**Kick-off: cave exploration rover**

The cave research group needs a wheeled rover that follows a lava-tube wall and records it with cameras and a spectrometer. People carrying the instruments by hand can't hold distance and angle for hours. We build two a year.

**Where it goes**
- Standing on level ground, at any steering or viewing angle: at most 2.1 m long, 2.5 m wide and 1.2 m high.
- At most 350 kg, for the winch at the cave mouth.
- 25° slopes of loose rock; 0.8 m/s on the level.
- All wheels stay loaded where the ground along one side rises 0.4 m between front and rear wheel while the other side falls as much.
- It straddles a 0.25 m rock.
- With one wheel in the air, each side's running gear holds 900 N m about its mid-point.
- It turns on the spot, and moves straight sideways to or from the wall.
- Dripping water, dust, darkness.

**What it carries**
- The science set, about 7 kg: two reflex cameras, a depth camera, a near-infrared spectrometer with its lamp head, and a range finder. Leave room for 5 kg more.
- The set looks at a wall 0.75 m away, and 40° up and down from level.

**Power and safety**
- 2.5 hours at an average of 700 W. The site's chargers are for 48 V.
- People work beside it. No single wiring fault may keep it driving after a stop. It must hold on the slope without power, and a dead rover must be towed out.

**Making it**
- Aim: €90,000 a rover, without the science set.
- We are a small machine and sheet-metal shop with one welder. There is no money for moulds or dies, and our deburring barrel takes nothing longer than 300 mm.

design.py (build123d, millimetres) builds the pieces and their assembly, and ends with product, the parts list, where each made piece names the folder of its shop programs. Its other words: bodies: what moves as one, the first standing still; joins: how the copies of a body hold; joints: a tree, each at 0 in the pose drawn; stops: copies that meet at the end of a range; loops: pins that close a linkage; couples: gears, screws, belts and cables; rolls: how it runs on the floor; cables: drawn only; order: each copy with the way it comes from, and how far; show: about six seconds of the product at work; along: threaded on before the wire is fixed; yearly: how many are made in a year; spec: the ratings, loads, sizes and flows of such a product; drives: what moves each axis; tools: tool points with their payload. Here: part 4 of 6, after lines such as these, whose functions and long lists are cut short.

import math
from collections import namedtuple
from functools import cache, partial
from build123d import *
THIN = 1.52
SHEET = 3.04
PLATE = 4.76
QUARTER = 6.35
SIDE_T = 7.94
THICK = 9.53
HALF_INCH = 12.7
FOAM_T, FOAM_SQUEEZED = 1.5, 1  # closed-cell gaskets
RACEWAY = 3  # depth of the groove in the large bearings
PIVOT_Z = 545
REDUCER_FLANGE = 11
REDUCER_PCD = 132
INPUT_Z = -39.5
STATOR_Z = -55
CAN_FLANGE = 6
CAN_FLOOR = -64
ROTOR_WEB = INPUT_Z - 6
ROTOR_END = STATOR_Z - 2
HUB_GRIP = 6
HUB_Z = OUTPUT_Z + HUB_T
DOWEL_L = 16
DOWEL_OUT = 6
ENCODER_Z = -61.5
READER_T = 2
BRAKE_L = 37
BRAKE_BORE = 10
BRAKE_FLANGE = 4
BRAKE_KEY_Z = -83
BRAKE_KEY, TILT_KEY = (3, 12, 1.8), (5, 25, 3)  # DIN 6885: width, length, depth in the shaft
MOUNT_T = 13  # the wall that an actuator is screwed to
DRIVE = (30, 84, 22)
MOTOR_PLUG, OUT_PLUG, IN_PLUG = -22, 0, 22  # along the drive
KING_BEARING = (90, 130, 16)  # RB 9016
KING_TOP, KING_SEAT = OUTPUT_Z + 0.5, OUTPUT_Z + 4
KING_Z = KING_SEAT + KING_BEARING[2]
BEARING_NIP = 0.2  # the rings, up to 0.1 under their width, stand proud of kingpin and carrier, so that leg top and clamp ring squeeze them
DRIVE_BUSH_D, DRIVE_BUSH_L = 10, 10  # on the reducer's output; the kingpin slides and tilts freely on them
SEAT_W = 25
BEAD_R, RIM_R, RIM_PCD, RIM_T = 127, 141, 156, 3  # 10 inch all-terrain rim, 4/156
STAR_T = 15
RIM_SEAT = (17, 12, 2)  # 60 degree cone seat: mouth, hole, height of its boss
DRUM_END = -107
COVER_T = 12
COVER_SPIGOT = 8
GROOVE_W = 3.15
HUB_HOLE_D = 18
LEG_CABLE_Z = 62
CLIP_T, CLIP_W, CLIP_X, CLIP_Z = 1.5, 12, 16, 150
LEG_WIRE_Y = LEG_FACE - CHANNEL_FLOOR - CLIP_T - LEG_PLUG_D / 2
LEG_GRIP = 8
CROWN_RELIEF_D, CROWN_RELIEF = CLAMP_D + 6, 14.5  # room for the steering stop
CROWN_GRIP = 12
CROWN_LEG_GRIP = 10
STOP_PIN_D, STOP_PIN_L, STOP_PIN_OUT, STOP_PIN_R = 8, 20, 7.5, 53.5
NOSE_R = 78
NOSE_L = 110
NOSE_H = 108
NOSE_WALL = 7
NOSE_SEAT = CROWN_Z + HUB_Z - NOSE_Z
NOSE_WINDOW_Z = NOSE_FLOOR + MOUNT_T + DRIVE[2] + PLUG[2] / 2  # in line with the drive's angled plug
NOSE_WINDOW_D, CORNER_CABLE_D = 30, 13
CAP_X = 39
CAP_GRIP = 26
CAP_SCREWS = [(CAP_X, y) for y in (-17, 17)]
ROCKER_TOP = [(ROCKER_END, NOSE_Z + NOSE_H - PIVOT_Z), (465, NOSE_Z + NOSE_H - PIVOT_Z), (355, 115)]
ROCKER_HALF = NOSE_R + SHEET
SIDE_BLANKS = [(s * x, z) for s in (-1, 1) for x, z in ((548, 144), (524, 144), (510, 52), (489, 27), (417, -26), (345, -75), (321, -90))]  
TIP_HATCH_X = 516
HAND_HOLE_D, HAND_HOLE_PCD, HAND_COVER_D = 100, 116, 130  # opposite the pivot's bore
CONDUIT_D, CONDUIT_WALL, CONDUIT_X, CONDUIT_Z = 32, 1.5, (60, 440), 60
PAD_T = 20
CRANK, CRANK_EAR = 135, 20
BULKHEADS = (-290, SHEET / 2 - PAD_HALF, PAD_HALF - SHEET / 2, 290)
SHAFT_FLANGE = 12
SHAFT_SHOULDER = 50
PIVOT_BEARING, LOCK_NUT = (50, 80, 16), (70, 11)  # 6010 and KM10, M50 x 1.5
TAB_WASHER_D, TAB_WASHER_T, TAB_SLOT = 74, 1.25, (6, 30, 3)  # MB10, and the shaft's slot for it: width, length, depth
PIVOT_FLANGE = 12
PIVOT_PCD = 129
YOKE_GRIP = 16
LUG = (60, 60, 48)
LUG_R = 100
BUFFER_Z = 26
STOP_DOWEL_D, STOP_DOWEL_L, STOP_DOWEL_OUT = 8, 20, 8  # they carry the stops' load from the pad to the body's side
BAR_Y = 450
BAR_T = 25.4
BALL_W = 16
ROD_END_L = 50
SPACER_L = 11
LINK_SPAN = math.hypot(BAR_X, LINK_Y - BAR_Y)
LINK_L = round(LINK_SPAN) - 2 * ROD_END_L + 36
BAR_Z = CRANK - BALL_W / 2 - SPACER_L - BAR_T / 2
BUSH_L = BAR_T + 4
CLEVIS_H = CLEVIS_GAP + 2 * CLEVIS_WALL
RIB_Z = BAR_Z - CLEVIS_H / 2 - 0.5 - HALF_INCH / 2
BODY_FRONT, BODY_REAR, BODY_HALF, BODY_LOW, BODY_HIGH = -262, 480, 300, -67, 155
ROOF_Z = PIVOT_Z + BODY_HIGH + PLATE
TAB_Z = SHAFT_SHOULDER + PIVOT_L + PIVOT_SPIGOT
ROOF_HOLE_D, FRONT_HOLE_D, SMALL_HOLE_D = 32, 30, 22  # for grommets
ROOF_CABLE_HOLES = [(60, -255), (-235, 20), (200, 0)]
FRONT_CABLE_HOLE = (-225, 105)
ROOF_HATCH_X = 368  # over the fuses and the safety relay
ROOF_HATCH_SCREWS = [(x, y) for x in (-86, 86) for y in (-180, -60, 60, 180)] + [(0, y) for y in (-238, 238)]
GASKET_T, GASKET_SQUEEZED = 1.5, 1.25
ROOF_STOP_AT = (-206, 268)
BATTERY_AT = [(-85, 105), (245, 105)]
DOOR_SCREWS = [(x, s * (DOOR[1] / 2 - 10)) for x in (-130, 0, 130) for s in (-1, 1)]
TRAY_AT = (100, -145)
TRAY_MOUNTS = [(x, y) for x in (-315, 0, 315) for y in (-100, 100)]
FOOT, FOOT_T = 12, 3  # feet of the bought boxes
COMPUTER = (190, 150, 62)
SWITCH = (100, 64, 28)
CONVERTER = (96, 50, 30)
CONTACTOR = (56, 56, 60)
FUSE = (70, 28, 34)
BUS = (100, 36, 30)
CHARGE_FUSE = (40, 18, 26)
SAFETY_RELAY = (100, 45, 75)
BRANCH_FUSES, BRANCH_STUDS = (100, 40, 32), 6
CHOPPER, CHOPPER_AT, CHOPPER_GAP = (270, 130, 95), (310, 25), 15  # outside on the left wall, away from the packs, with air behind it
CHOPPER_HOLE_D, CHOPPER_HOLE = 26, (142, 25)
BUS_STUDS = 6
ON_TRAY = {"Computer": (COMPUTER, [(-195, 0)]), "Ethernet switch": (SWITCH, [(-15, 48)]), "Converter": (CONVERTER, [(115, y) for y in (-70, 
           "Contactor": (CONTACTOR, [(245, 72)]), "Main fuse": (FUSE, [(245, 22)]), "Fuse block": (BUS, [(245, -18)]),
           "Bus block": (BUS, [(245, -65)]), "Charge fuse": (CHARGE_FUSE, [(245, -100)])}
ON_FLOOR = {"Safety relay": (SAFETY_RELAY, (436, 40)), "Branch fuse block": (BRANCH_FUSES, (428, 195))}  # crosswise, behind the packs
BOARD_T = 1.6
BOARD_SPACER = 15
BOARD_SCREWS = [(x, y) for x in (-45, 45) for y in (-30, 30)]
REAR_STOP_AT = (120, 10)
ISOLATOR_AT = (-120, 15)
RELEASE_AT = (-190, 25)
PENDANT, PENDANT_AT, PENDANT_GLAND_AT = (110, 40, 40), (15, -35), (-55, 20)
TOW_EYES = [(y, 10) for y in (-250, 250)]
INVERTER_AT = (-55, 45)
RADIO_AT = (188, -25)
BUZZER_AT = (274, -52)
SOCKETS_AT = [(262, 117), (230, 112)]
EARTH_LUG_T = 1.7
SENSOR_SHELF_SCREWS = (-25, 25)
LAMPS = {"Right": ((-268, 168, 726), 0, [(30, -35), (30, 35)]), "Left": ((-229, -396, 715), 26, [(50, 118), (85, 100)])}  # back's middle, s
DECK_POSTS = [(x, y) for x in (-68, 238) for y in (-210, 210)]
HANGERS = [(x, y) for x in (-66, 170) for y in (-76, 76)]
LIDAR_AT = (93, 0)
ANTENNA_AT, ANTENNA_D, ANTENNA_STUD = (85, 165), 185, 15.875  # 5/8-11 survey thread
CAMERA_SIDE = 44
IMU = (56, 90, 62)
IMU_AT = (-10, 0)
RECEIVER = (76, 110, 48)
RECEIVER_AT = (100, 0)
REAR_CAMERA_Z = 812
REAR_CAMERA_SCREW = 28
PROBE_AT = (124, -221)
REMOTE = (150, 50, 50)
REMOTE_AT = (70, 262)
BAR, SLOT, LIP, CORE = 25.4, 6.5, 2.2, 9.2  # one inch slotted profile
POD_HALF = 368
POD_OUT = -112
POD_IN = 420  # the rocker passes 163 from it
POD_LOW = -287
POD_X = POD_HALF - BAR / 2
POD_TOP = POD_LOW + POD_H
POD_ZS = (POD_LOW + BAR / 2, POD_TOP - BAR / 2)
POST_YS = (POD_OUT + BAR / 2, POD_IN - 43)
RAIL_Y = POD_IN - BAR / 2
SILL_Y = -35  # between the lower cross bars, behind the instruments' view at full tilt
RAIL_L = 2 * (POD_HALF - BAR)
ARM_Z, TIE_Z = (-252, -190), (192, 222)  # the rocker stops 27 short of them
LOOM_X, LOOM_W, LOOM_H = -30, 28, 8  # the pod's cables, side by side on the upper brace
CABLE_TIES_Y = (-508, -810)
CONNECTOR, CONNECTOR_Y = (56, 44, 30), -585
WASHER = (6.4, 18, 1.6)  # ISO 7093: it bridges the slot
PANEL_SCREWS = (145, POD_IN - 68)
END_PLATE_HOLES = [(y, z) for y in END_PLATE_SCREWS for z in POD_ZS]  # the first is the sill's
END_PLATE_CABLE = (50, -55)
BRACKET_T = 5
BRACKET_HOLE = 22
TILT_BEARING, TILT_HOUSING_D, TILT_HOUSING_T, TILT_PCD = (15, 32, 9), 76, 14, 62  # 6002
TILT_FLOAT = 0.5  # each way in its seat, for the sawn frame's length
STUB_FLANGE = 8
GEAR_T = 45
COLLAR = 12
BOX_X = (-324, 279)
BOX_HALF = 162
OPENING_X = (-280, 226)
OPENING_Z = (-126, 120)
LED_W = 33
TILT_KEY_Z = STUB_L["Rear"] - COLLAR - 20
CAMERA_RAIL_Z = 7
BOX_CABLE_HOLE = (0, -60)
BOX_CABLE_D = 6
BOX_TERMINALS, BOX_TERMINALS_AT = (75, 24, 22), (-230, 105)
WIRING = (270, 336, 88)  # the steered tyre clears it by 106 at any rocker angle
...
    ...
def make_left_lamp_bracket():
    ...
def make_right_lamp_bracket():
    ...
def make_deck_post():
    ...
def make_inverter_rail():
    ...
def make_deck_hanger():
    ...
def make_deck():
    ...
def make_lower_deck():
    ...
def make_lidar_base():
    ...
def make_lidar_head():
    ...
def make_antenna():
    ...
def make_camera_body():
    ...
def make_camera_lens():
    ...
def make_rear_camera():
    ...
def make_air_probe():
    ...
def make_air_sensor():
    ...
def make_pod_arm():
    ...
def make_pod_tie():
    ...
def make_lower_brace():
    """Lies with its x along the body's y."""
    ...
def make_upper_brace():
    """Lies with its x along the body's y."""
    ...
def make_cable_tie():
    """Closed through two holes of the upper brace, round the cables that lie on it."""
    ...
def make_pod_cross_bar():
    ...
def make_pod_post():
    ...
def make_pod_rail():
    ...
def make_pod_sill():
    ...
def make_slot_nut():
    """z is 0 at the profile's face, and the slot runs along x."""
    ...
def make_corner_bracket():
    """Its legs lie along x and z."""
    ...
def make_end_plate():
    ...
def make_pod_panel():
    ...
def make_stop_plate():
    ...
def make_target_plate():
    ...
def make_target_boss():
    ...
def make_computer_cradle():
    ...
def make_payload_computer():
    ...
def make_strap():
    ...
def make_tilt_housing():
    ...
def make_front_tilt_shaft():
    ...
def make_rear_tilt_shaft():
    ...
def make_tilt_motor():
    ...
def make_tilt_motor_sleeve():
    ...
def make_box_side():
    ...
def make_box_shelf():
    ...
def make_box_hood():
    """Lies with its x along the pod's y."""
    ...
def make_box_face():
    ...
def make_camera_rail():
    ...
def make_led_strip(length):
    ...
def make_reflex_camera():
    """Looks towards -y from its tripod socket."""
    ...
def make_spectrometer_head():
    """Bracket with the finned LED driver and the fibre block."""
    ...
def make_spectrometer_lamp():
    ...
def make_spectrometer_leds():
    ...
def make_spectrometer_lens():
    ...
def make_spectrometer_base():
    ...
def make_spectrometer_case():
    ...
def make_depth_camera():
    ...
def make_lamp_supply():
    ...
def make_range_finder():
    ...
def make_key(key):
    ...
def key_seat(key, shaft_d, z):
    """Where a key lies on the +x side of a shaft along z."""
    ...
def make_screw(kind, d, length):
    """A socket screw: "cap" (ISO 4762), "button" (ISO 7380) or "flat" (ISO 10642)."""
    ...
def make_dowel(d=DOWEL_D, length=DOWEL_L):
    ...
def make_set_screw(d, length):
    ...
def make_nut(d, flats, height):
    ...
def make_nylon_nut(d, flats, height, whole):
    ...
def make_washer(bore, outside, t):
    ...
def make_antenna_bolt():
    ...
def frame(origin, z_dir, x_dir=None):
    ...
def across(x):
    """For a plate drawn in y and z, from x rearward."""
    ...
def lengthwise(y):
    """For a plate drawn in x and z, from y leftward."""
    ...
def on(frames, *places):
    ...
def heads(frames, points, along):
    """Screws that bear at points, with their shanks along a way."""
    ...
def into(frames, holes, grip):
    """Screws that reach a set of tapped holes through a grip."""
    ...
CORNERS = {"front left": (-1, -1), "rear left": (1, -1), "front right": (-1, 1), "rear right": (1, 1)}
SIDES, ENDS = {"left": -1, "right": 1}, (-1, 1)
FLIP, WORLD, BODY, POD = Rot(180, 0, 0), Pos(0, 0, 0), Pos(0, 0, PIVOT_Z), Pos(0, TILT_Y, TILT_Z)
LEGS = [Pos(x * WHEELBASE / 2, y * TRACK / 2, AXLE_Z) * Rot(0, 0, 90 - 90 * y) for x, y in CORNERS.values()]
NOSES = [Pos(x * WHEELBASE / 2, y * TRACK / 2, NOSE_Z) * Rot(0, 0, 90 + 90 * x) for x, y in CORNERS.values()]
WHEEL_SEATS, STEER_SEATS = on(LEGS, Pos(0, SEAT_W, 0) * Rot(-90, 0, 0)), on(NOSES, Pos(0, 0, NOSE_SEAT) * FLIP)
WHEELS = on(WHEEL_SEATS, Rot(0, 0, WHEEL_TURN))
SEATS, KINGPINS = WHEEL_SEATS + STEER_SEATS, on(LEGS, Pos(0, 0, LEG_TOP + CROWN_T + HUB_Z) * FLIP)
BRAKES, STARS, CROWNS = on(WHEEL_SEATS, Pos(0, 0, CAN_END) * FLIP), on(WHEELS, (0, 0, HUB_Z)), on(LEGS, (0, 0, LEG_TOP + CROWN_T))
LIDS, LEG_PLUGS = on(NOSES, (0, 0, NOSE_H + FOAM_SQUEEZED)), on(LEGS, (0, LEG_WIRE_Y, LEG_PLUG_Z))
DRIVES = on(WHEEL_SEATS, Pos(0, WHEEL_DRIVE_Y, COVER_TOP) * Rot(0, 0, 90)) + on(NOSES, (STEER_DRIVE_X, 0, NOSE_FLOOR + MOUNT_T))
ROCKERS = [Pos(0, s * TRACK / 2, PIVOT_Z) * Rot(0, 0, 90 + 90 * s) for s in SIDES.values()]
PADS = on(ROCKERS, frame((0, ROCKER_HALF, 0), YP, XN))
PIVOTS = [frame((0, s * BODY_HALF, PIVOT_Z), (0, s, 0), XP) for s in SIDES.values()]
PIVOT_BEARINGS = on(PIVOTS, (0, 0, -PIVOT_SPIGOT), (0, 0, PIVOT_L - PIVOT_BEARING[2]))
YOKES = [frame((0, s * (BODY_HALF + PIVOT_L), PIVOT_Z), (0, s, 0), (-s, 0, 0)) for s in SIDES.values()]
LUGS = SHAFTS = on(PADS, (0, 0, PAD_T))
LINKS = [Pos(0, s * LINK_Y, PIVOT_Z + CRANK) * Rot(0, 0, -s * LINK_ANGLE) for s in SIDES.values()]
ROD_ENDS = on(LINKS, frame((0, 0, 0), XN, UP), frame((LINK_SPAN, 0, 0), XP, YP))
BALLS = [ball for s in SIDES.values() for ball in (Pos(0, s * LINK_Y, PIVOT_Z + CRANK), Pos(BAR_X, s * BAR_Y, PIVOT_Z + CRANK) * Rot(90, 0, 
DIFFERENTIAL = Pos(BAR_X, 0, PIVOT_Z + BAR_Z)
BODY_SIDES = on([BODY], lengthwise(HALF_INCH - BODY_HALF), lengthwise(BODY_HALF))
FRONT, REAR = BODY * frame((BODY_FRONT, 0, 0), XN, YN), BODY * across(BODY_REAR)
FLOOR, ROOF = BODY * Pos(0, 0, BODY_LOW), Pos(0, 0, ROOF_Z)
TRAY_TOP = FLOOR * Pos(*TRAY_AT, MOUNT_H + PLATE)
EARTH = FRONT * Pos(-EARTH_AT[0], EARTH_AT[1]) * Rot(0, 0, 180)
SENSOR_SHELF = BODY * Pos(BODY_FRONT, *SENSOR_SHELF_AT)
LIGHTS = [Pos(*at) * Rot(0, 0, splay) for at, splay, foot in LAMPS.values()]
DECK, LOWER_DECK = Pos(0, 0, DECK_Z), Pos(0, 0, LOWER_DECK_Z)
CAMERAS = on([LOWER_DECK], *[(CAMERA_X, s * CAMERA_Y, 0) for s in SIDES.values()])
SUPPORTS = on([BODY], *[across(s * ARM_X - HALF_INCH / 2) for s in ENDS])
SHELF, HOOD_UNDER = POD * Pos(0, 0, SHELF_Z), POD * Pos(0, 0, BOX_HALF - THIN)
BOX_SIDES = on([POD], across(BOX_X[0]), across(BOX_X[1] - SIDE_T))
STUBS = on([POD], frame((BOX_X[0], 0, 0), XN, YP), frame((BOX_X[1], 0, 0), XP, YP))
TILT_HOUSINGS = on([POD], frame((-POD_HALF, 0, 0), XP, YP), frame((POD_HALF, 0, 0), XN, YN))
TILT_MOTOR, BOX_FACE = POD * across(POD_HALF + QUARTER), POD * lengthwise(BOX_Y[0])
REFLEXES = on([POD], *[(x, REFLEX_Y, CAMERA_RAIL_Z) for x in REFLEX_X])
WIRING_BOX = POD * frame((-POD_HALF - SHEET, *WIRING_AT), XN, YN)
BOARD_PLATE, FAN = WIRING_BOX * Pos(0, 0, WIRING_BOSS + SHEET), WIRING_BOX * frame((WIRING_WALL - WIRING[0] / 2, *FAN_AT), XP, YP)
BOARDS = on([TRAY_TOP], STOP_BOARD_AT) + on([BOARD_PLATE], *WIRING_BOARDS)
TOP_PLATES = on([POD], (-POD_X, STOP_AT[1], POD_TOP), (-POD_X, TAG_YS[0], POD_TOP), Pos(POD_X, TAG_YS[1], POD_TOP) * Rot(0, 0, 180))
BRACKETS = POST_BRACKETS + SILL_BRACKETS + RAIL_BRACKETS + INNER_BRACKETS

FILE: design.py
LEG_X, LEG_Z = Pos(BRACKET_HOLE, 0, 0), frame((0, 0, BRACKET_HOLE), XP, UP)  # the slot nuts under a bracket
END_PLATE_NUTS = [POD * frame((s * POD_HALF, y, z), (s, 0, 0), YP) for s in ENDS for y, z in END_PLATE_HOLES[1:]]
PANEL_NUTS = [POD * frame((-POD_HALF, y, z), XN, YP) for y in PANEL_SCREWS for z in POD_ZS]
TOP_NUTS = on(TOP_PLATES, *[frame((0, y, 0), UP, YP) for y in (-20, 20)])
CRADLE_NUTS = [POD * frame((CRADLE_X + x, POD_IN - BAR, POD_ZS[1]), YN, XP) for x in CRADLE_SCREWS]
REAR_CAMERA = Pos(DECK_POSTS[2][0] + BAR / 2, DECK_POSTS[2][1], REAR_CAMERA_Z)
CAMERA_NUTS = on([REAR_CAMERA], frame((0, 0, REAR_CAMERA_SCREW), XP, UP))
WASHERS = {  # under the screws that bear on a slotted profile
    "Post": [p for s in ENDS for z, way in ((POD_LOW, UP), (POD_TOP, DOWN)) for p in heads([POD], [(s * POD_X, y, z) for y in POST_YS], way)],
    "Rail": [p for s in ENDS for p in heads([POD], [(s * POD_HALF, RAIL_Y, z) for z in POD_ZS], (-s, 0, 0))],
    "Pod": into(SUPPORTS, HOLES["Pod arm"][1], BAR) + into(SUPPORTS, HOLES["Pod tie"][1], BAR)}
SERVICE_SOCKET = WIRING_BOX * frame(WIRING_SOCKET, YN, XP)
ROCKER_TIPS = on(ROCKERS, *[(s * TIP_HATCH_X, 0, ROCKER_TOP[0][1]) for s in ENDS])
ROCKER_FACES = on(ROCKERS, frame((0, ROCKER_HALF, 0), YP, XN), lengthwise(-ROCKER_HALF))  # of the inner and the outer side, z outward
DOORS = on([FLOOR], *level(BATTERY_AT, -QUARTER - FOAM_SQUEEZED))
ROOF_HATCH_SEAT = ROOF * Pos(ROOF_HATCH_X, 0)
BRACE, LOOM_Z = BODY * Rot(0, 0, 90), PIVOT_Z + TIE_Z[1] + SHEET

WHERE = {
    "Wheel reducer housing": WHEEL_SEATS, "Wheel reducer output": WHEELS, "Wheel reducer input": WHEEL_SEATS,
    "Steering reducer housing": STEER_SEATS, "Steering reducer output": STEER_SEATS, "Steering reducer input": STEER_SEATS,
    "Motor can": SEATS, "Rotor hub": SEATS, "Output hub": WHEELS, "Kingpin": KINGPINS, "Bearing carrier": STEER_SEATS,
    "Dowel": on(WHEELS, (*DOWEL_AT, HUB_Z + DOWEL_OUT - DOWEL_L)) + on(KINGPINS, (*DOWEL_AT, KING_Z + DOWEL_OUT - DOWEL_L)),
    "Drive bush": on(KINGPINS, *HOLES["Reducer output"][0].points),
    "Kingpin bearing outer": on(STEER_SEATS, (0, 0, KING_SEAT)), "Kingpin bearing inner": on(STEER_SEATS, (0, 0, KING_SEAT)),
    "Leg plug": LEG_PLUGS, "Leg socket": on(LEG_PLUGS, FLIP), "Plug clip": on(LEGS, (0, LEG_WIRE_Y, CLIP_Z)),
    "Stator": on(SEATS, (0, 0, STATOR_Z)), "Rotor": on(SEATS, (0, 0, ROTOR_END)),
    "Encoder ring": on(SEATS, (0, 0, ENCODER_Z)), "Encoder reader": on(SEATS, (0, 0, CAN_FLOOR)), "Servo drive": DRIVES,
    "Drive plug": on(DRIVES, *[(0, y, DRIVE[2]) for y in (MOTOR_PLUG, OUT_PLUG, IN_PLUG)]),
    "Cable tube": STEER_SEATS, "Brake shaft": WHEEL_SEATS, "Brake key": on(WHEEL_SEATS, key_seat(BRAKE_KEY, BRAKE_BORE, BRAKE_KEY_Z)), "Brake body": BRAKES,
    "Brake disc": BRAKES,
    "Hub drum": WHEEL_SEATS, "Hub cover": WHEEL_SEATS, "Cover seal": on(WHEEL_SEATS, (0, 0, GROOVE_Z + GROOVE_W / 2)), "Hub plate": STARS,
    "Hub grommet": on(WHEEL_SEATS, (0, -LEG_CABLE_Z, DRUM_END - COVER_T)),
    "Rim": on(WHEELS, (0, 0, -SEAT_W)), "Tyre": on(WHEEL_SEATS, (0, 0, -SEAT_W)), "Leg": LEGS, "Leg top": CROWNS, "Leg cover": on(LEGS, Rot(0, 0, 90)),
    "Rim screw": into(STARS, HOLES["Hub plate"][1], RIM_T + RIM_SEAT[2]),
    "Foot dowel": into(WHEEL_SEATS, HOLES["Hub cover"][4], DOWEL_OUT - DOWEL_L), "Head dowel": into(LEGS, HOLES["Leg"][4], DOWEL_OUT - DOWEL_L),
    "Stop pin": [crown * Pos(x * y * STOP_PIN_R, 0, STOP_PIN_OUT - STOP_PIN_L - CROWN_RELIEF) for crown, (x, y) in zip(CROWNS, CORNERS.values())],
    "Steering stop": on(NOSES, (0, 0, NOSE_SEAT - KING_Z - QUARTER)),
    "Window grommet": on(NOSES, frame((NOSE_L, IN_PLUG, NOSE_WINDOW_Z), XN)),
    "Conduit": on(ROCKERS, *[frame((s * CONDUIT_X[0], 0, CONDUIT_Z), (s, 0, 0)) for s in ENDS]), "Rocker hatch": ROCKER_TIPS,
    "Hand hole cover": ROCKER_FACES[1::2],
    "Lug dowel": into(PADS, HOLES["Pivot pad"][3], STOP_DOWEL_OUT - STOP_DOWEL_L),
    "Yoke dowel": into(PIVOTS, HOLES["Pivot housing"][3], STOP_DOWEL_OUT - STOP_DOWEL_L),
    "Pivot dowel": on(PIVOTS, *level(PIVOT_DOWELS, STOP_DOWEL_OUT - STOP_DOWEL_L)),
    "Steering housing": NOSES, "Steering lid": LIDS, "Cable cap": on(LIDS, (CAP_X, 0, SHEET + FOAM_SQUEEZED)),
    "Lid gasket": on(NOSES, (0, 0, NOSE_H)), "Cap gasket": on(LIDS, (CAP_X, 0, SHEET)),
    "Rocker inner side": on(ROCKERS, lengthwise(ROCKER_HALF)), "Rocker outer side": on(ROCKERS, lengthwise(-NOSE_R)), "Rocker top": ROCKERS,
    "Rocker belly": ROCKERS,
    "Bulkhead": on(ROCKERS, *[across(x - SHEET / 2) for x in BULKHEADS]), "Pivot pad": PADS, "Pivot shaft": SHAFTS, "Pivot housing": PIVOTS,
    "Pivot bearing outer": PIVOT_BEARINGS, "Pivot bearing inner": PIVOT_BEARINGS, "Lock nut": on(SHAFTS, (0, 0, TAB_Z + TAB_WASHER_T)),
    "Tab washer": on(SHAFTS, (0, 0, TAB_Z)), "Bearing spacer": on(SHAFTS, (0, 0, SHAFT_SHOULDER + PIVOT_BEARING[2])),
    "Stop yoke": YOKES, "Stop lug": LUGS, "Buffer": on(LUGS, *[frame((s * LUG[0] / 2, -LUG_R, BUFFER_Z), (s, 0, 0)) for s in ENDS]),
    "Differential bar": on([DIFFERENTIAL], (0, 0, -BAR_T / 2)), "Bar bush": on([DIFFERENTIAL], (0, 0, -BUSH_L / 2)),
    "Bar pin": on([DIFFERENTIAL], (0, 0, CLEVIS_H / 2)), "Bar clevis": on([BODY], (BODY_REAR, 0, BAR_Z)),
    "Pin washer": on([DIFFERENTIAL], (0, 0, -CLEVIS_H / 2 - 3)), "Pin nut": on([DIFFERENTIAL], Pos(0, 0, -CLEVIS_H / 2 - 3) * FLIP),
    "Link rod": on(LINKS, across((LINK_SPAN - LINK_L) / 2)), "Rod end": ROD_ENDS, "Rod end ball": BALLS,
    "Link lock nut": on(LINKS, across(ROD_END_L), frame((LINK_SPAN - ROD_END_L, 0, 0), XN, YP)),
    "Link spacer": on(PADS, (0, CRANK, PAD_T)) + on([DIFFERENTIAL], *[(0, s * BAR_Y, BAR_T / 2) for s in ENDS]),
    "Rear rib": on([BODY], (BODY_REAR, 0, RIB_Z - HALF_INCH / 2)), "Release pendant": on([REAR], PENDANT_AT), "Pendant gland": on([REAR], PENDANT_GLAND_AT),
    "Brake chopper": on(BODY_SIDES[:1], (*CHOPPER_AT, HALF_INCH)), "Chopper grommet": on(BODY_SIDES[:1], CHOPPER_HOLE), "Door gasket": on(DOORS, (0, 0, FOAM_SQUEEZED - FOAM_T)),
    "Body side": BODY_SIDES[:1], "Plain body side": BODY_SIDES[1:],
    "Body front": on([BODY], across(BODY_FRONT)), "Body rear": on([REAR], (0, 0, -THICK)), "Body floor": on([FLOOR], (0, 0, -QUARTER)),
    "Body top": on([ROOF], (0, 0, -PLATE)),
    "Roof hatch": on([ROOF_HATCH_SEAT], (0, 0, GASKET_SQUEEZED)), "Hatch gasket": [ROOF_HATCH_SEAT], "Battery door": on(DOORS, (0, 0, -PLATE)),
    "Vent filter": on([FLOOR], TRAY_AT), "Tow eye": on([REAR], *TOW_EYES), "Release socket": on([REAR], RELEASE_AT),
    **{name: on([FLOOR], Pos(*at) * Rot(0, 0, 90)) for name, (size, at) in ON_FLOOR.items()},
    "Inverter rail": on([FRONT], (-INVERTER_RAIL_AT[0], INVERTER_RAIL_AT[1])),
    "Battery": DOORS, "Tray mount": on([FLOOR], *shifted(TRAY_MOUNTS, TRAY_AT)), "Electronics tray": on([TRAY_TOP], (0, 0, -PLATE)),
    **{name: on([TRAY_TOP], *places) for name, (size, places) in ON_TRAY.items()},
    "Board spacer": on(BOARDS, *BOARD_SCREWS), "Stop board": on(BOARDS[:1], (0, 0, BOARD_SPACER)), "Driver board": on(BOARDS[1:], (0, 0, BOARD_SPACER)),
    "Stop button": on([REAR], REAR_STOP_AT) + on([POD], (*STOP_AT, POD_TOP + SHEET)) + on([ROOF], ROOF_STOP_AT), "Isolator": on([REAR], ISOLATOR_AT),
    "Switch nut": on([REAR], *[Pos(*at, -THICK) * FLIP for at in (ISOLATOR_AT, REAR_STOP_AT)]) + on([POD], Pos(*STOP_AT, POD_TOP) * FLIP)
    + on([ROOF], Pos(*ROOF_STOP_AT, -PLATE) * FLIP),
    "Socket nut": on([FRONT], *[Pos(-y, z, -QUARTER) * FLIP for y, z in SOCKETS_AT]) + on([SERVICE_SOCKET], Pos(0, 0, -WIRING_WALL) * FLIP)
    + on([REAR], *[Pos(*at, -THICK) * FLIP for at in (RELEASE_AT, PENDANT_GLAND_AT)]),
    "Inverter case": on([FRONT], (-INVERTER_AT[0], INVERTER_AT[1])), "Inverter band": on([FRONT], (-INVERTER_AT[0], INVERTER_AT[1])),
    "Radio": on([FRONT], (-RADIO_AT[0], RADIO_AT[1])),
    "Buzzer": on([FRONT], (-BUZZER_AT[0], BUZZER_AT[1])), "Data socket": on([FRONT], (-SOCKETS_AT[0][0], SOCKETS_AT[0][1])),
    "Charge socket": on([FRONT], (-SOCKETS_AT[1][0], SOCKETS_AT[1][1])),
    "Earth lug": [EARTH], "Sensor shelf": [SENSOR_SHELF], "Ground sensor": on([SENSOR_SHELF], (-34, 0, 0)),
    "Light bar housing": LIGHTS, "Light bar reflector": LIGHTS,
    **{f"{side} lamp bracket": [Pos(*at[:2], ROOF_Z) * Rot(0, 0, splay)] for side, (at, splay, foot) in LAMPS.items()},
    "Deck": on([DECK], (0, 0, -QUARTER)), "Lower deck": on([LOWER_DECK], (0, 0, -PLATE)), "Deck post": on([ROOF], *DECK_POSTS),
    "Deck hanger": on([LOWER_DECK], *HANGERS),
    "Lidar base": on([DECK], LIDAR_AT), "Lidar head": on([DECK], Pos(*LIDAR_AT) * Rot(0, 0, 50)), "Antenna": on([DECK], ANTENNA_AT),
    "Antenna bolt": on([DECK], Pos(*ANTENNA_AT, -QUARTER) * FLIP),

    "Camera body": CAMERAS, "Camera lens": on(CAMERAS, frame((0, 0, CAMERA_SIDE / 2), XN)), "Inertial unit": on([LOWER_DECK], IMU_AT),
    "Satellite receiver": on([LOWER_DECK], RECEIVER_AT),
    "Air probe": on([DECK], (*PROBE_AT, -QUARTER)), "Air sensor": on([DECK], (*PROBE_AT, -QUARTER)), "Stop receiver": on([ROOF], REMOTE_AT),
    "Rear camera": [REAR_CAMERA],
    "Pod arm": SUPPORTS, "Pod tie": SUPPORTS, "Cable tie": on([BODY], *[(LOOM_X, y, TIE_Z[1]) for y in CABLE_TIES_Y]),
    "Lower brace": [BRACE], "Upper brace": [BRACE], "Pod connector": [Pos(LOOM_X, CONNECTOR_Y, LOOM_Z)], "Box terminals": on([SHELF], BOX_TERMINALS_AT),
    **{f"{name} washer": places for name, places in WASHERS.items()},
    "Pod cross bar": [POD * frame((s * POD_X, POD_OUT, z), YP, XP) for s in ENDS for z in POD_ZS],
    "Pod post": on([POD], *[(s * POD_X, y, POD_LOW + BAR) for s in ENDS for y in POST_YS]),
    "Pod rail": [POD * frame((-RAIL_L / 2, RAIL_Y, z), XP, YP) for z in POD_ZS], "Pod sill": [POD * frame((-RAIL_L / 2, SILL_Y, POD_ZS[0]), XP, YP)],
    "Slot nut": END_PLATE_NUTS + PANEL_NUTS + TOP_NUTS + CRADLE_NUTS + on(BRACKETS, LEG_X, LEG_Z) + CAMERA_NUTS, "Corner bracket": BRACKETS,
    "End plate": on([POD], across(-POD_HALF - QUARTER), across(POD_HALF)), "Pod panel": on([POD], across(-POD_HALF - SHEET)), "Stop plate": TOP_PLATES[:1],
    "Target plate": TOP_PLATES[1:], "Target boss": on(TOP_PLATES[1:2], (TARGET_BOSS_X, 0, SHEET)),
    "Computer cradle": on([POD], Pos(CRADLE_X, 0, 0) * Rot(0, 0, 90)), "Payload computer": on([POD], (CRADLE_X, 0, SHEET)), "Strap": on([POD], (STRAP_X, 0, 0)),
    "Tilt housing": TILT_HOUSINGS, "Tilt bearing outer": on(TILT_HOUSINGS, (0, 0, TILT_FLOAT)), "Tilt bearing inner": on(TILT_HOUSINGS, (0, 0, TILT_FLOAT)),
    "Front tilt shaft": STUBS[:1], "Rear tilt shaft": STUBS[1:],
    "Tilt key": on(STUBS[1:], key_seat(TILT_KEY, TILT_BEARING[0], TILT_KEY_Z)), "Tilt motor": [TILT_MOTOR], "Tilt motor sleeve": [TILT_MOTOR],
    "Set screw": on([TILT_MOTOR], frame((-TILT_END - 6, 0, GEAR_T + COLLAR / 2), XN)),
    "Box side": BOX_SIDES, "Box shelf": on([SHELF], (0, 0, -PLATE)), "Box hood": on([POD], Pos(sum(BOX_X) / 2, 0, 0) * Rot(0, 0, 90)),
    "Box face": on([BOX_FACE], (0, 0, -SHEET)),
    "Long LED strip": on([BOX_FACE], *[(sum(OPENING_X) / 2, z + s * (LED_W / 2 + 1.5)) for z, s in zip(OPENING_Z, ENDS)]),
    "Short LED strip": on([BOX_FACE], *[Pos(x + s * (LED_W / 2 + 1), 0) * Rot(0, 0, 90) for x, s in zip(OPENING_X, ENDS)]),
    "Camera rail": on([POD], (0, 0, CAMERA_RAIL_Z - THICK)), "Reflex camera": REFLEXES,
    "Spectrometer head": [SHELF], "Spectrometer lamp": on([SHELF], frame((0, -29, 49), YN)), "Spectrometer LEDs": [SHELF],
    "Spectrometer lens": on([SHELF], frame((-66, -29, 31), YN)),
    "Spectrometer base": [SHELF], "Spectrometer case": [SHELF], "Depth camera": [HOOD_UNDER], "Lamp supply": [HOOD_UNDER],
    "Range finder": on([POD], (BOX_X[0] + SIDE_T, 0, 0)),
    **{f"{name} grommet": on([ROOF], (*at, -PLATE)) for name, at in zip(("Loom", "Lamp", "Roof"), ROOF_CABLE_HOLES)},
    "Front grommet": on([BODY * across(BODY_FRONT)], FRONT_CABLE_HOLE), "Box grommet": on(BOX_SIDES, BOX_CABLE_HOLE),
    "Plate grommet": on([POD * across(-POD_HALF - QUARTER)], END_PLATE_CABLE), "Service socket": [SERVICE_SOCKET],
    "Top grommet": on([WIRING_BOX], frame(WIRING_TOP_HOLE, YN)), "Side grommet": on([WIRING_BOX], frame(WIRING_SIDE_HOLE, XN)),
    "Wiring box nut": on([WIRING_BOX], *[Pos(*at, -SHEET) * FLIP for at in WIRING_SCREWS]),
    "Wiring box": [WIRING_BOX], "Wiring lid": on([WIRING_BOX], (0, 0, WIRING[2])), "Lid knob": on([WIRING_BOX], *level(WIRING_CORNERS, WIRING[2] + WIRING_LID)),
    "Board plate": on([BOARD_PLATE], (0, 0, -SHEET)), "Fan": [FAN], "Terminal strip": on([BOARD_PLATE], WIRING_TERMINALS),
    "Pod fuse block": on([BOARD_PLATE], Pos(*POD_FUSES_AT) * Rot(0, 0, 90)),
}

SCREWS = {  # kind, diameter, length, places; all go in with medium thread locker, but for those in plastics and nylon nuts
    "Reducer screw": ("cap", 5, 25, heads(WHEEL_SEATS, level(ring(REDUCER_PCD, 12, 15), REDUCER_FLANGE), DOWN)),
    "Output screw": ("cap", 5, 12, into(WHEELS, HOLES["Reducer output"][0], HUB_GRIP)),
    "Carrier screw": ("cap", 5, 40, into(STEER_SEATS, HOLES["Bearing carrier"][0], REDUCER_FLANGE + CAN_FLANGE + MOUNT_T)),
    "Bush screw": ("cap", 5, 16, into(KINGPINS, HOLES["Reducer output"][0], DRIVE_BUSH_L)),
    "Clip screw": ("button", 4, 6, into(LEGS, HOLES["Leg"][6], CLIP_T)),
    "Brake shaft screw": ("cap", 4, 14, into(WHEEL_SEATS, HOLES["Reducer input"][0], INPUT_Z - ROTOR_WEB + BRAKE_FLANGE)),
    "Rotor screw": ("cap", 4, 10, into(STEER_SEATS, HOLES["Reducer input"][0], INPUT_Z - ROTOR_WEB)),
    "Reader screw": ("button", 3, 6, heads(SEATS, level(READER_SCREWS, CAN_FLOOR + READER_T), DOWN)),
    "Brake screw": ("cap", 4, 45, into(WHEEL_SEATS, HOLES["Motor can"][1], BRAKE_L)),
    "Drive screw": ("cap", 3, 8, heads(DRIVES, level(DRIVE_SCREWS, FOOT_T), DOWN)),
    "Cover screw": ("flat", 4, 20, into(WHEEL_SEATS, HOLES["Hub drum"][1], COVER_T)),
    "Leg foot screw": ("cap", 8, 20, into(WHEEL_SEATS, HOLES["Hub cover"][1], LEG_GRIP)),
    "Leg head screw": ("cap", 8, 30, into(LEGS, HOLES["Leg"][3], CROWN_LEG_GRIP)),
    "Leg cover screw": ("button", 4, 8, into(LEGS, HOLES["Leg"][2], THIN)),
    "Hub screw": ("cap", 8, 25, into(WHEELS, HOLES["Output hub"][0], STAR_T) + into(KINGPINS, HOLES["Kingpin"][0], CROWN_GRIP + BEARING_NIP)),
    "Steering stop screw": ("flat", 4, 16, into(STEER_SEATS, HOLES["Bearing carrier"][1], QUARTER + BEARING_NIP)),
    "Housing screw": ("button", 4, 12, [p for nose in NOSES for holes in HOLES["Steering housing"][4:] for p in into([nose], holes, SHEET)]),
    "Side blank screw": ("button", 3, 5, on(ROCKER_FACES, *SIDE_BLANKS)),
    "Top blank screw": ("button", 3, 5, into(ROCKERS, HOLES["Rocker top"][0], 0)),
    "Rocker hatch screw": ("button", 3, 8, into(ROCKERS, HOLES["Rocker top"][1], SHEET)),
    "Hand hole screw": ("button", 4, 8, on(WHERE["Hand hole cover"], *level(ring(HAND_HOLE_PCD, 6, 30), SHEET))),
    "Lid screw": ("button", 3, 10, into(NOSES, HOLES["Steering housing"][2], SHEET + FOAM_SQUEEZED)),
    "Cap screw": ("cap", 3, 30, heads(LIDS, level(CAP_SCREWS, SHEET + FOAM_SQUEEZED + CAP_GRIP), DOWN)),
    "Shaft screw": ("cap", 10, 30, into(PADS, HOLES["Pivot pad"][0], SHAFT_FLANGE)),
    "Crank screw": ("cap", 12, 45, into(PADS, HOLES["Pivot pad"][1], SPACER_L + BALL_W)),
    "Bar screw": ("cap", 12, 45, into(WHERE["Differential bar"], HOLES["Differential bar"][0], SPACER_L + BALL_W)),
    "Lug screw": ("cap", 10, 65, into(PADS, HOLES["Pivot pad"][2], LUG[2])),
    "Yoke screw": ("cap", 8, 30, into(PIVOTS, HOLES["Pivot housing"][1], YOKE_GRIP)),
    "Pivot screw": ("cap", 8, 25, heads(PIVOTS, level(ring(PIVOT_PCD, 6), PIVOT_FLANGE), DOWN)),
    "Clevis screw": ("cap", 8, 20, into(WHERE["Bar clevis"], HOLES["Bar clevis"][0], THICK)),
    "Rib screw": ("cap", 6, 25, into(WHERE["Rear rib"], HOLES["Rear rib"][0], THICK)),
    "Pendant screw": ("cap", 4, 10, heads(WHERE["Release pendant"], level(feet(PENDANT), FOOT_T), DOWN)),
    "Chopper screw": ("cap", 5, 10, heads(WHERE["Brake chopper"], level(feet(CHOPPER), FOOT_T), DOWN)),
    "Sill screw": ("button", 6, 45, [p for s in ENDS for p in heads([POD], [(s * (POD_HALF + QUARTER), *END_PLATE_HOLES[0])], (-s, 0, 0))]),
    "Front screw": ("button", 6, 20, into(BODY_SIDES, SIDE_HOLES[4], QUARTER)),
    "Rear screw": ("button", 6, 20, into(BODY_SIDES, SIDE_HOLES[5], THICK)),
    "Floor screw": ("button", 6, 16, into(BODY_SIDES, SIDE_HOLES[2], QUARTER)),
    "Top screw": ("button", 6, 16, into(BODY_SIDES, SIDE_HOLES[3], PLATE)),
    "Rear edge screw": ("button", 5, 16, into(WHERE["Body rear"], HOLES["Body rear"][2], QUARTER) + into(WHERE["Body rear"], HOLES["Body rear"][3], PLATE)),
    "Front edge screw": ("button", 3, 12, into(WHERE["Body front"], HOLES["Body front"][4], QUARTER)),
    "Support screw": ("cap", 6, 25, into(SUPPORTS, HOLES["Pod arm"][0], HALF_INCH) + into(SUPPORTS, HOLES["Pod tie"][0], HALF_INCH)),
    "Target screw": ("flat", 4, 10, into(WHERE["Target boss"], HOLES["Target boss"][0], SHEET)),
    "Battery screw": ("button", 6, 16, into(WHERE["Battery"], HOLES["Battery"][0], PLATE)),
    "Door screw": ("button", 6, 12, heads(DOORS, level(DOOR_SCREWS, -PLATE), UP)),
    "Roof hatch screw": ("button", 4, 10, heads(WHERE["Roof hatch"], level(ROOF_HATCH_SCREWS, SHEET), DOWN)),
    "Floor unit screw": ("cap", 4, 8, heads([FLOOR], level(FLOOR_UNIT_SCREWS, FOOT_T), DOWN)),
    "Inverter rail screw": ("button", 6, 20, into(WHERE["Inverter rail"], HOLES["Inverter rail"][0], QUARTER)),
    "Brace screw": ("button", 6, 16, [p for holes in HOLES["Pod arm"][2:] + HOLES["Pod tie"][2:] for p in into(SUPPORTS, holes, SHEET)]),
    "Connector screw": ("cap", 4, 6, heads(WHERE["Pod connector"], level(feet(CONNECTOR), FOOT_T), DOWN)),
    "Box terminal screw": ("cap", 3, 8, into(WHERE["Box shelf"], HOLES["Box shelf"][1], FOOT_T)),
    "Tray screw": ("button", 6, 12, heads([TRAY_TOP], TRAY_MOUNTS, DOWN)),
    "Unit screw": ("cap", 4, 8, heads([TRAY_TOP], level(TRAY_SCREWS, FOOT_T), DOWN)),
    "Board screw": ("button", 3, 6, heads(BOARDS, level(BOARD_SCREWS, BOARD_SPACER + BOARD_T), DOWN)),
    "Front unit screw": ("cap", 5, 12, into(WHERE["Inverter case"], HOLES["Inverter case"][0], QUARTER) + into(WHERE["Radio"], HOLES["Radio"][0], QUARTER)),
    "Earth screw": ("cap", 5, 8, on([EARTH], (0, 0, EARTH_LUG_T))),
    "Sensor shelf screw": ("button", 5, 10, heads([SENSOR_SHELF], [(-SHEET, y, 24) for y in SENSOR_SHELF_SCREWS], XP)
                           + into(WHERE["Ground sensor"], HOLES["Ground sensor"][0], SHEET)),
    "Lamp screw": ("button", 6, 12, into(LIGHTS, HOLES["Light bar housing"][0], PLATE)),
    "Lamp foot screw": ("button", 5, 10, heads([ROOF], level(LAMP_FEET, PLATE), DOWN)),
    "Deck post screw": ("button", 6, 20, heads([DECK], DECK_POSTS, DOWN) + heads([ROOF], level(DECK_POSTS, -PLATE), UP)),
    "Hanger screw": ("button", 5, 16, heads([DECK], HANGERS, DOWN) + heads([LOWER_DECK], level(HANGERS, -PLATE), UP)),
    "Lidar screw": ("cap", 5, 12, into(WHERE["Lidar base"], HOLES["Lidar base"][0], QUARTER)),
    "Camera screw": ("cap", 3, 10, into(CAMERAS, HOLES["Camera body"][0], PLATE)),
    "Deck unit screw": ("cap", 4, 8, into(WHERE["Lower deck"], HOLES["Lower deck"][0], FOOT_T)),
    "Probe screw": ("cap", 4, 8, heads(WHERE["Air probe"], [(0, 0, -3)], UP)),
    "Receiver screw": ("cap", 4, 8, into(WHERE["Body top"], HOLES["Body top"][1], FOOT_T)),
    **{f"{name} screw": ("button", 6, 40, on(places, (0, 0, WASHER[2]))) for name, places in WASHERS.items()},
    "End plate screw": ("button", 5, 12, on(END_PLATE_NUTS, (0, 0, QUARTER))),
    "Panel screw": ("button", 5, 10, on(PANEL_NUTS + TOP_NUTS + CRADLE_NUTS, (0, 0, SHEET))),
    "Rear camera screw": ("button", 5, 10, on(CAMERA_NUTS, (0, 0, SHEET))),
    "Bracket screw": ("button", 5, 12, on(on(BRACKETS, LEG_X, LEG_Z), (0, 0, BRACKET_T))),
    "Tilt housing screw": ("button", 5, 16, heads(TILT_HOUSINGS[:1], level(ring(TILT_PCD, 3, 30), -QUARTER), UP)),
    "Tilt motor screw": ("cap", 5, 60, heads([TILT_MOTOR], level(ring(TILT_PCD, 3, 30), GEAR_T), DOWN)),
    "Tilt shaft screw": ("cap", 5, 16, heads(STUBS, level(STUB_SCREWS, STUB_FLANGE), DOWN)),
    "Box shelf screw": ("button", 4, 12, into(BOX_SIDES, HOLES["Box side"][2], PLATE)),
    "Hood screw": ("button", 3, 8, into(BOX_SIDES, HOLES["Box side"][3], THIN) + into(BOX_SIDES, HOLES["Box side"][5], THIN)),
    "Face screw": ("button", 3, 10, into(BOX_SIDES, HOLES["Box side"][4], SHEET)),
    "Box side screw": ("button", 4, 16, [p for holes in HOLES["Camera rail"][1:] for p in into(WHERE["Camera rail"], holes, SIDE_T)]
                       + into(WHERE["Range finder"], HOLES["Range finder"][0], SIDE_T)),
    "Tripod screw": ("cap", 6.35, 14.3, into(REFLEXES, HOLES["Reflex camera"][0], THICK)),
    "Instrument screw": ("button", 5, 12, into([SHELF], HOLES["Spectrometer head"][0], PLATE) + into([SHELF], HOLES["Spectrometer base"][0], PLATE)),
    "Hood unit screw": ("button", 4, 8, into([HOOD_UNDER], HOLES["Depth camera"][0], THIN) + into([HOOD_UNDER], HOLES["Lamp supply"][0], THIN)),
    "Payload screw": ("button", 5, 10, into(WHERE["Payload computer"], HOLES["Payload computer"][0], SHEET)),
    "Wiring box screw": ("button", 5, 20, heads([BOARD_PLATE], WIRING_SCREWS, DOWN)),
    "Terminal screw": ("cap", 3, 6, into(WHERE["Board plate"], HOLES["Board plate"][1], FOOT_T)),
    "Fan screw": ("button", 4, 12, heads([FAN], level(FAN_SCREWS, -WIRING_WALL), UP)),
}
WHERE.update({name: places for name, (kind, d, length, places) in SCREWS.items()})


def copies(name, piece=None):
    piece = piece or make_screw(*SCREWS[name][:3])
    return [place * piece for place in WHERE[name]]


if __name__ == "__main__":
    assembly = Compound(children=[
        *copies("Wheel reducer housing", make_reducer_housing()),  # Wheel reducer housing
        *copies("Wheel reducer output", make_reducer_output()),  # Wheel reducer output
        *copies("Wheel reducer input", make_reducer_input()),  # Wheel reducer input
        *copies("Steering reducer housing", make_reducer_housing()),  # Steering reducer housing
        *copies("Steering reducer output", make_reducer_output()),  # Steering reducer output
        *copies("Steering reducer input", make_reducer_input()),  # Steering reducer input
        *copies("Motor can", make_motor_can()),  # Motor can
        *copies("Rotor hub", make_rotor_hub()),  # Rotor hub
        *copies("Output hub", make_output_hub()),  # Output hub
        *copies("Kingpin", make_kingpin()),  # Kingpin
        *copies("Drive bush", make_drive_bush()),  # Drive bush
        *copies("Bearing carrier", make_bearing_carrier()),  # Bearing carrier
        *copies("Kingpin bearing outer", make_bearing_ring(KING_BEARING, True, RACEWAY)),  # Kingpin bearing outer
        *copies("Kingpin bearing inner", make_bearing_ring(KING_BEARING, False, RACEWAY)),  # Kingpin bearing inner
        *copies("Dowel", make_dowel()),  # Dowel
        *copies("Stator", make_stator()),  # Stator
        *copies("Rotor", make_rotor()),  # Rotor
        *copies("Encoder ring", make_encoder_ring()),  # Encoder ring
        *copies("Encoder reader", make_encoder_reader()),  # Encoder reader
        *copies("Servo drive", make_servo_drive()),  # Servo drive
        *copies("Drive plug", make_drive_plug()),  # Drive plug
        *copies("Cable tube", make_cable_tube()),  # Cable tube
        *copies("Brake shaft", make_brake_shaft()),  # Brake shaft
        *copies("Brake key", make_key(BRAKE_KEY)),  # Brake key
        *copies("Brake body", make_brake_body()),  # Brake body
        *copies("Brake disc", make_brake_disc()),  # Brake disc
        *copies("Hub drum", make_hub_drum()),  # Hub drum
        *copies("Hub cover", make_hub_cover()),  # Hub cover
        *copies("Cover seal", make_cover_seal()),  # Cover seal
        *copies("Hub plate", make_hub_plate()),  # Hub plate
        *copies("Hub grommet", make_sealing_grommet(HUB_HOLE_D, COVER_T + COVER_SPIGOT, "Hub")),  # Hub grommet
        *copies("Rim", make_rim()),  # Rim
        *copies("Rim screw", make_wheel_bolt()),  # Rim screw
        *copies("Tyre", make_tyre()),  # Tyre
        *copies("Leg", make_leg()),  # Leg
        *copies("Leg top", make_leg_top()),  # Leg top
        *copies("Leg cover", make_leg_cover()),  # Leg cover
        *copies("Leg plug", make_leg_plug()),  # Leg plug
        *copies("Leg socket", make_leg_plug()),  # Leg socket
        *copies("Plug clip", make_plug_clip()),  # Plug clip
        *copies("Foot dowel", make_dowel()),  # Foot dowel
        *copies("Head dowel", make_dowel()),  # Head dowel
        *copies("Stop pin", make_dowel(STOP_PIN_D, STOP_PIN_L)),  # Stop pin
        *copies("Steering stop", make_steering_stop()),  # Steering stop
        *copies("Steering housing", make_steering_housing()),  # Steering housing
        *copies("Steering lid", make_steering_lid()),  # Steering lid
        *copies("Cable cap", make_cable_cap()),  # Cable cap
        *copies("Lid gasket", make_lid_gasket()),  # Lid gasket
        *copies("Cap gasket", make_cap_gasket()),  # Cap gasket
        *copies("Rocker inner side", make_rocker_inner_side()),  # Rocker inner side
        *copies("Rocker outer side", make_rocker_outer_side()),  # Rocker outer side
        *copies("Rocker top", make_rocker_top()),  # Rocker top
        *copies("Rocker belly", make_rocker_belly()),  # Rocker belly
        *copies("Bulkhead", make_bulkhead()),  # Bulkhead
        *copies("Conduit", make_conduit()),  # Conduit
        *copies("Rocker hatch", make_rocker_hatch()),  # Rocker hatch
        *copies("Hand hole cover", make_hand_hole_cover()),  # Hand hole cover
        *copies("Window grommet", make_grommet(NOSE_WINDOW_D, NOSE_WALL, CORNER_CABLE_D)),  # Window grommet
        *copies("Pivot pad", make_pivot_pad()),  # Pivot pad
        *copies("Pivot shaft", make_pivot_shaft()),  # Pivot shaft
        *copies("Pivot housing", make_pivot_housing()),  # Pivot housing
        *copies("Pivot bearing outer", make_bearing_ring(PIVOT_BEARING, True, RACEWAY)),  # Pivot bearing outer
        *copies("Pivot bearing inner", make_bearing_ring(PIVOT_BEARING, False, RACEWAY)),  # Pivot bearing inner
        *copies("Lock nut", make_lock_nut()),  # Lock nut
        *copies("Tab washer", make_tab_washer()),  # Tab washer
        *copies("Bearing spacer", make_bearing_spacer()),  # Bearing spacer
        *copies("Stop yoke", make_stop_yoke()),  # Stop yoke
        *copies("Stop lug", make_stop_lug()),  # Stop lug
        *copies("Buffer", make_buffer()),  # Buffer
        *copies("Lug dowel", make_dowel(STOP_DOWEL_D, STOP_DOWEL_L)),  # Lug dowel
        *copies("Yoke dowel", make_dowel(STOP_DOWEL_D, STOP_DOWEL_L)),  # Yoke dowel
        *copies("Pivot dowel", make_dowel(STOP_DOWEL_D, STOP_DOWEL_L)),  # Pivot dowel
        *copies("Differential bar", make_differential_bar()),  # Differential bar
        *copies("Bar bush", make_bar_bush()),  # Bar bush
        *copies("Bar pin", make_bar_pin()),  # Bar pin
        *copies("Bar clevis", make_bar_clevis()),  # Bar clevis
        *copies("Pin washer", make_washer(17, 30, 3)),  # Pin washer
        *copies("Pin nut", make_nylon_nut(16, 24, 14.8, 19.6)),  # Pin nut
        *copies("Link rod", make_link_rod()),  # Link rod
        *copies("Rod end", make_rod_end()),  # Rod end
        *copies("Rod end ball", make_rod_end_ball()),  # Rod end ball
        *copies("Link lock nut", make_nut(12, 18, 6)),  # Link lock nut
        *copies("Link spacer", make_link_spacer()),  # Link spacer
        *copies("Body side", make_body_side()),  # Body side
        *copies("Plain body side", make_plain_body_side()),  # Plain body side
        *copies("Rear rib", make_rear_rib()),  # Rear rib
        *copies("Body front", make_body_front()),  # Body front
        *copies("Body rear", make_body_rear()),  # Body rear
        *copies("Body floor", make_body_floor()),  # Body floor
        *copies("Body top", make_body_top()),  # Body top
        *copies("Roof hatch", make_roof_hatch()),  # Roof hatch
        *copies("Hatch gasket", make_hatch_gasket()),  # Hatch gasket
        *copies("Battery door", make_battery_door()),  # Battery door
        *copies("Door gasket", make_door_gasket()),  # Door gasket
        *copies("Vent filter", make_vent_filter()),  # Vent filter
        *copies("Tow eye", make_tow_eye()),  # Tow eye
        *copies("Inverter rail", make_inverter_rail()),  # Inverter rail
        *copies("Battery", make_battery()),  # Battery
        *copies("Tray mount", make_tray_mount()),  # Tray mount
        *copies("Electronics tray", make_electronics_tray()),  # Electronics tray
        *copies("Computer", make_unit(COMPUTER, fins=14)),  # Computer
        *copies("Ethernet switch", make_unit(SWITCH)),  # Ethernet switch
        *copies("Converter", make_unit(CONVERTER, fins=5)),  # Converter
        *copies("Contactor", make_unit(CONTACTOR, studs=2)),  # Contactor
        *copies("Main fuse", make_unit(FUSE, studs=2)),  # Main fuse
        *copies("Fuse block", make_unit(BUS, studs=BUS_STUDS)),  # Fuse block
        *copies("Bus block", make_unit(BUS, studs=BUS_STUDS, stud_d=16)),  # Bus block
        *copies("Charge fuse", make_unit(CHARGE_FUSE, studs=2)),  # Charge fuse

        *copies("Safety relay", make_unit(SAFETY_RELAY)),  # Safety relay
        *copies("Brake chopper", make_brake_chopper()),  # Brake chopper
        *copies("Release socket", make_panel_part(SOCKET, 16, 22)),  # Release socket
        *copies("Release pendant", make_unit(PENDANT)),  # Release pendant
        *copies("Pendant gland", make_panel_part(GLAND, 16, 22)),  # Pendant gland
        *copies("Branch fuse block", make_unit(BRANCH_FUSES, studs=BRANCH_STUDS)),  # Branch fuse block
        *copies("Board spacer", make_board_spacer()),  # Board spacer
        *copies("Stop board", make_stop_board()),  # Stop board
        *copies("Driver board", make_driver_board()),  # Driver board
        *copies("Stop button", make_panel_part(MUSHROOM, 22, 47)),  # Stop button
        *copies("Isolator", make_panel_part(KNOB, 22, 40)),  # Isolator
        *copies("Switch nut", make_nut(22, 27, 5)),  # Switch nut
        *copies("Socket nut", make_nut(16, 20, 4)),  # Socket nut
        *copies("Inverter case", make_inverter_case()),  # Inverter case
        *copies("Inverter band", make_inverter_band()),  # Inverter band
        *copies("Radio", make_radio()),  # Radio
        *copies("Buzzer", make_buzzer()),  # Buzzer
        *copies("Data socket", make_panel_part(SOCKET, 16, 22)),  # Data socket
        *copies("Charge socket", make_panel_part(SOCKET, 16, 22)),  # Charge socket
        *copies("Earth lug", make_earth_lug()),  # Earth lug
        *copies("Sensor shelf", make_sensor_shelf()),  # Sensor shelf
        *copies("Ground sensor", make_ground_sensor()),  # Ground sensor
        *copies("Light bar housing", make_light_bar_housing()),  # Light bar housing
        *copies("Light bar reflector", make_light_bar_reflector()),  # Light bar reflector
        *copies("Right lamp bracket", make_right_lamp_bracket()),  # Right lamp bracket
        *copies("Left lamp bracket", make_left_lamp_bracket()),  # Left lamp bracket
        *copies("Deck", make_deck()),  # Deck
        *copies("Lower deck", make_lower_deck()),  # Lower deck
        *copies("Deck post", make_deck_post()),  # Deck post
        *copies("Deck hanger", make_deck_hanger()),  # Deck hanger
        *copies("Lidar base", make_lidar_base()),  # Lidar base
        *copies("Lidar head", make_lidar_head()),  # Lidar head
        *copies("Antenna", make_antenna()),  # Antenna
        *copies("Antenna bolt", make_antenna_bolt()),  # Antenna bolt
        *copies("Camera body", make_camera_body()),  # Camera body
        *copies("Camera lens", make_camera_lens()),  # Camera lens
        *copies("Inertial unit", make_unit(IMU)),  # Inertial unit
        *copies("Satellite receiver", make_unit(RECEIVER, fins=8)),  # Satellite receiver
        *copies("Air probe", make_air_probe()),  # Air probe
        *copies("Air sensor", make_air_sensor()),  # Air sensor
        *copies("Stop receiver", make_unit(REMOTE)),  # Stop receiver
        *copies("Rear camera", make_rear_camera()),  # Rear camera
        *copies("Pod arm", make_pod_arm()),  # Pod arm
        *copies("Pod tie", make_pod_tie()),  # Pod tie
        *copies("Lower brace", make_lower_brace()),  # Lower brace
        *copies("Upper brace", make_upper_brace()),  # Upper brace
        *copies("Pod connector", make_unit(CONNECTOR)),  # Pod connector
        *copies("Cable tie", make_cable_tie()),  # Cable tie
        *copies("Post washer", make_washer(*WASHER)),  # Post washer
        *copies("Rail washer", make_washer(*WASHER)),  # Rail washer
        *copies("Pod washer", make_washer(*WASHER)),  # Pod washer
        *copies("Pod cross bar", make_pod_cross_bar()),  # Pod cross bar
        *copies("Pod post", make_pod_post()),  # Pod post
        *copies("Pod rail", make_pod_rail()),  # Pod rail
        *copies("Pod sill", make_pod_sill()),  # Pod sill
        *copies("Slot nut", make_slot_nut()),  # Slot nut
        *copies("Corner bracket", make_corner_bracket()),  # Corner bracket
        *copies("End plate", make_end_plate()),  # End plate
        *copies("Pod panel", make_pod_panel()),  # Pod panel
        *copies("Stop plate", make_stop_plate()),  # Stop plate
        *copies("Target plate", make_target_plate()),  # Target plate
        *copies("Target boss", make_target_boss()),  # Target boss
        *copies("Computer cradle", make_computer_cradle()),  # Computer cradle
        *copies("Payload computer", make_payload_computer()),  # Payload computer
        *copies("Strap", make_strap()),  # Strap
        *copies("Tilt housing", make_tilt_housing()),  # Tilt housing
        *copies("Tilt bearing outer", make_bearing_ring(TILT_BEARING, True)),  # Tilt bearing outer
        *copies("Tilt bearing inner", make_bearing_ring(TILT_BEARING, False)),  # Tilt bearing inner
        *copies("Front tilt shaft", make_front_tilt_shaft()),  # Front tilt shaft
        *copies("Rear tilt shaft", make_rear_tilt_shaft()),  # Rear tilt shaft
        *copies("Tilt key", make_key(TILT_KEY)),  # Tilt key
        *copies("Tilt motor", make_tilt_motor()),  # Tilt motor
        *copies("Tilt motor sleeve", make_tilt_motor_sleeve()),  # Tilt motor sleeve
        *copies("Set screw", make_set_screw(5, 6)),  # Set screw
        *copies("Box side", make_box_side()),  # Box side
        *copies("Box shelf", make_box_shelf()),  # Box shelf
        *copies("Box hood", make_box_hood()),  # Box hood
        *copies("Box face", make_box_face()),  # Box face
        *copies("Long LED strip", make_led_strip(OPENING_X[1] - OPENING_X[0])),  # Long LED strip
        *copies("Short LED strip", make_led_strip(2 * BOX_HALF - 8)),  # Short LED strip
        *copies("Camera rail", make_camera_rail()),  # Camera rail
        *copies("Reflex camera", make_reflex_camera()),  # Reflex camera
        *copies("Spectrometer head", make_spectrometer_head()),  # Spectrometer head
        *copies("Spectrometer lamp", make_spectrometer_lamp()),  # Spectrometer lamp
        *copies("Spectrometer LEDs", make_spectrometer_leds()),  # Spectrometer LEDs
        *copies("Spectrometer lens", make_spectrometer_lens()),  # Spectrometer lens
        *copies("Spectrometer base", make_spectrometer_base()),  # Spectrometer base
        *copies("Spectrometer case", make_spectrometer_case()),  # Spectrometer case
        *copies("Depth camera", make_depth_camera()),  # Depth camera
        *copies("Lamp supply", make_lamp_supply()),  # Lamp supply
        *copies("Box terminals", make_unit(BOX_TERMINALS, screw=3)),  # Box terminals
        *copies("Range finder", make_range_finder()),  # Range finder
        *copies("Roof grommet", make_sealing_grommet(ROOF_HOLE_D, PLATE, "Roof")),  # Roof grommet
        *copies("Loom grommet", make_sealing_grommet(ROOF_HOLE_D, PLATE, "Loom")),  # Loom grommet
        *copies("Lamp grommet", make_sealing_grommet(ROOF_HOLE_D, PLATE, "Lamp")),  # Lamp grommet
        *copies("Front grommet", make_sealing_grommet(FRONT_HOLE_D, QUARTER, "Front")),  # Front grommet
        *copies("Chopper grommet", make_sealing_grommet(CHOPPER_HOLE_D, HALF_INCH, "Chopper")),  # Chopper grommet
        *copies("Box grommet", make_grommet(SMALL_HOLE_D, SIDE_T, BOX_CABLE_D)),  # Box grommet
        *copies("Plate grommet", make_grommet(SMALL_HOLE_D, QUARTER)),  # Plate grommet
        *copies("Service socket", make_panel_part(SOCKET, 16, 22)),  # Service socket
        *copies("Top grommet", make_grommet(TOP_HOLE_D, WIRING_WALL)),  # Top grommet
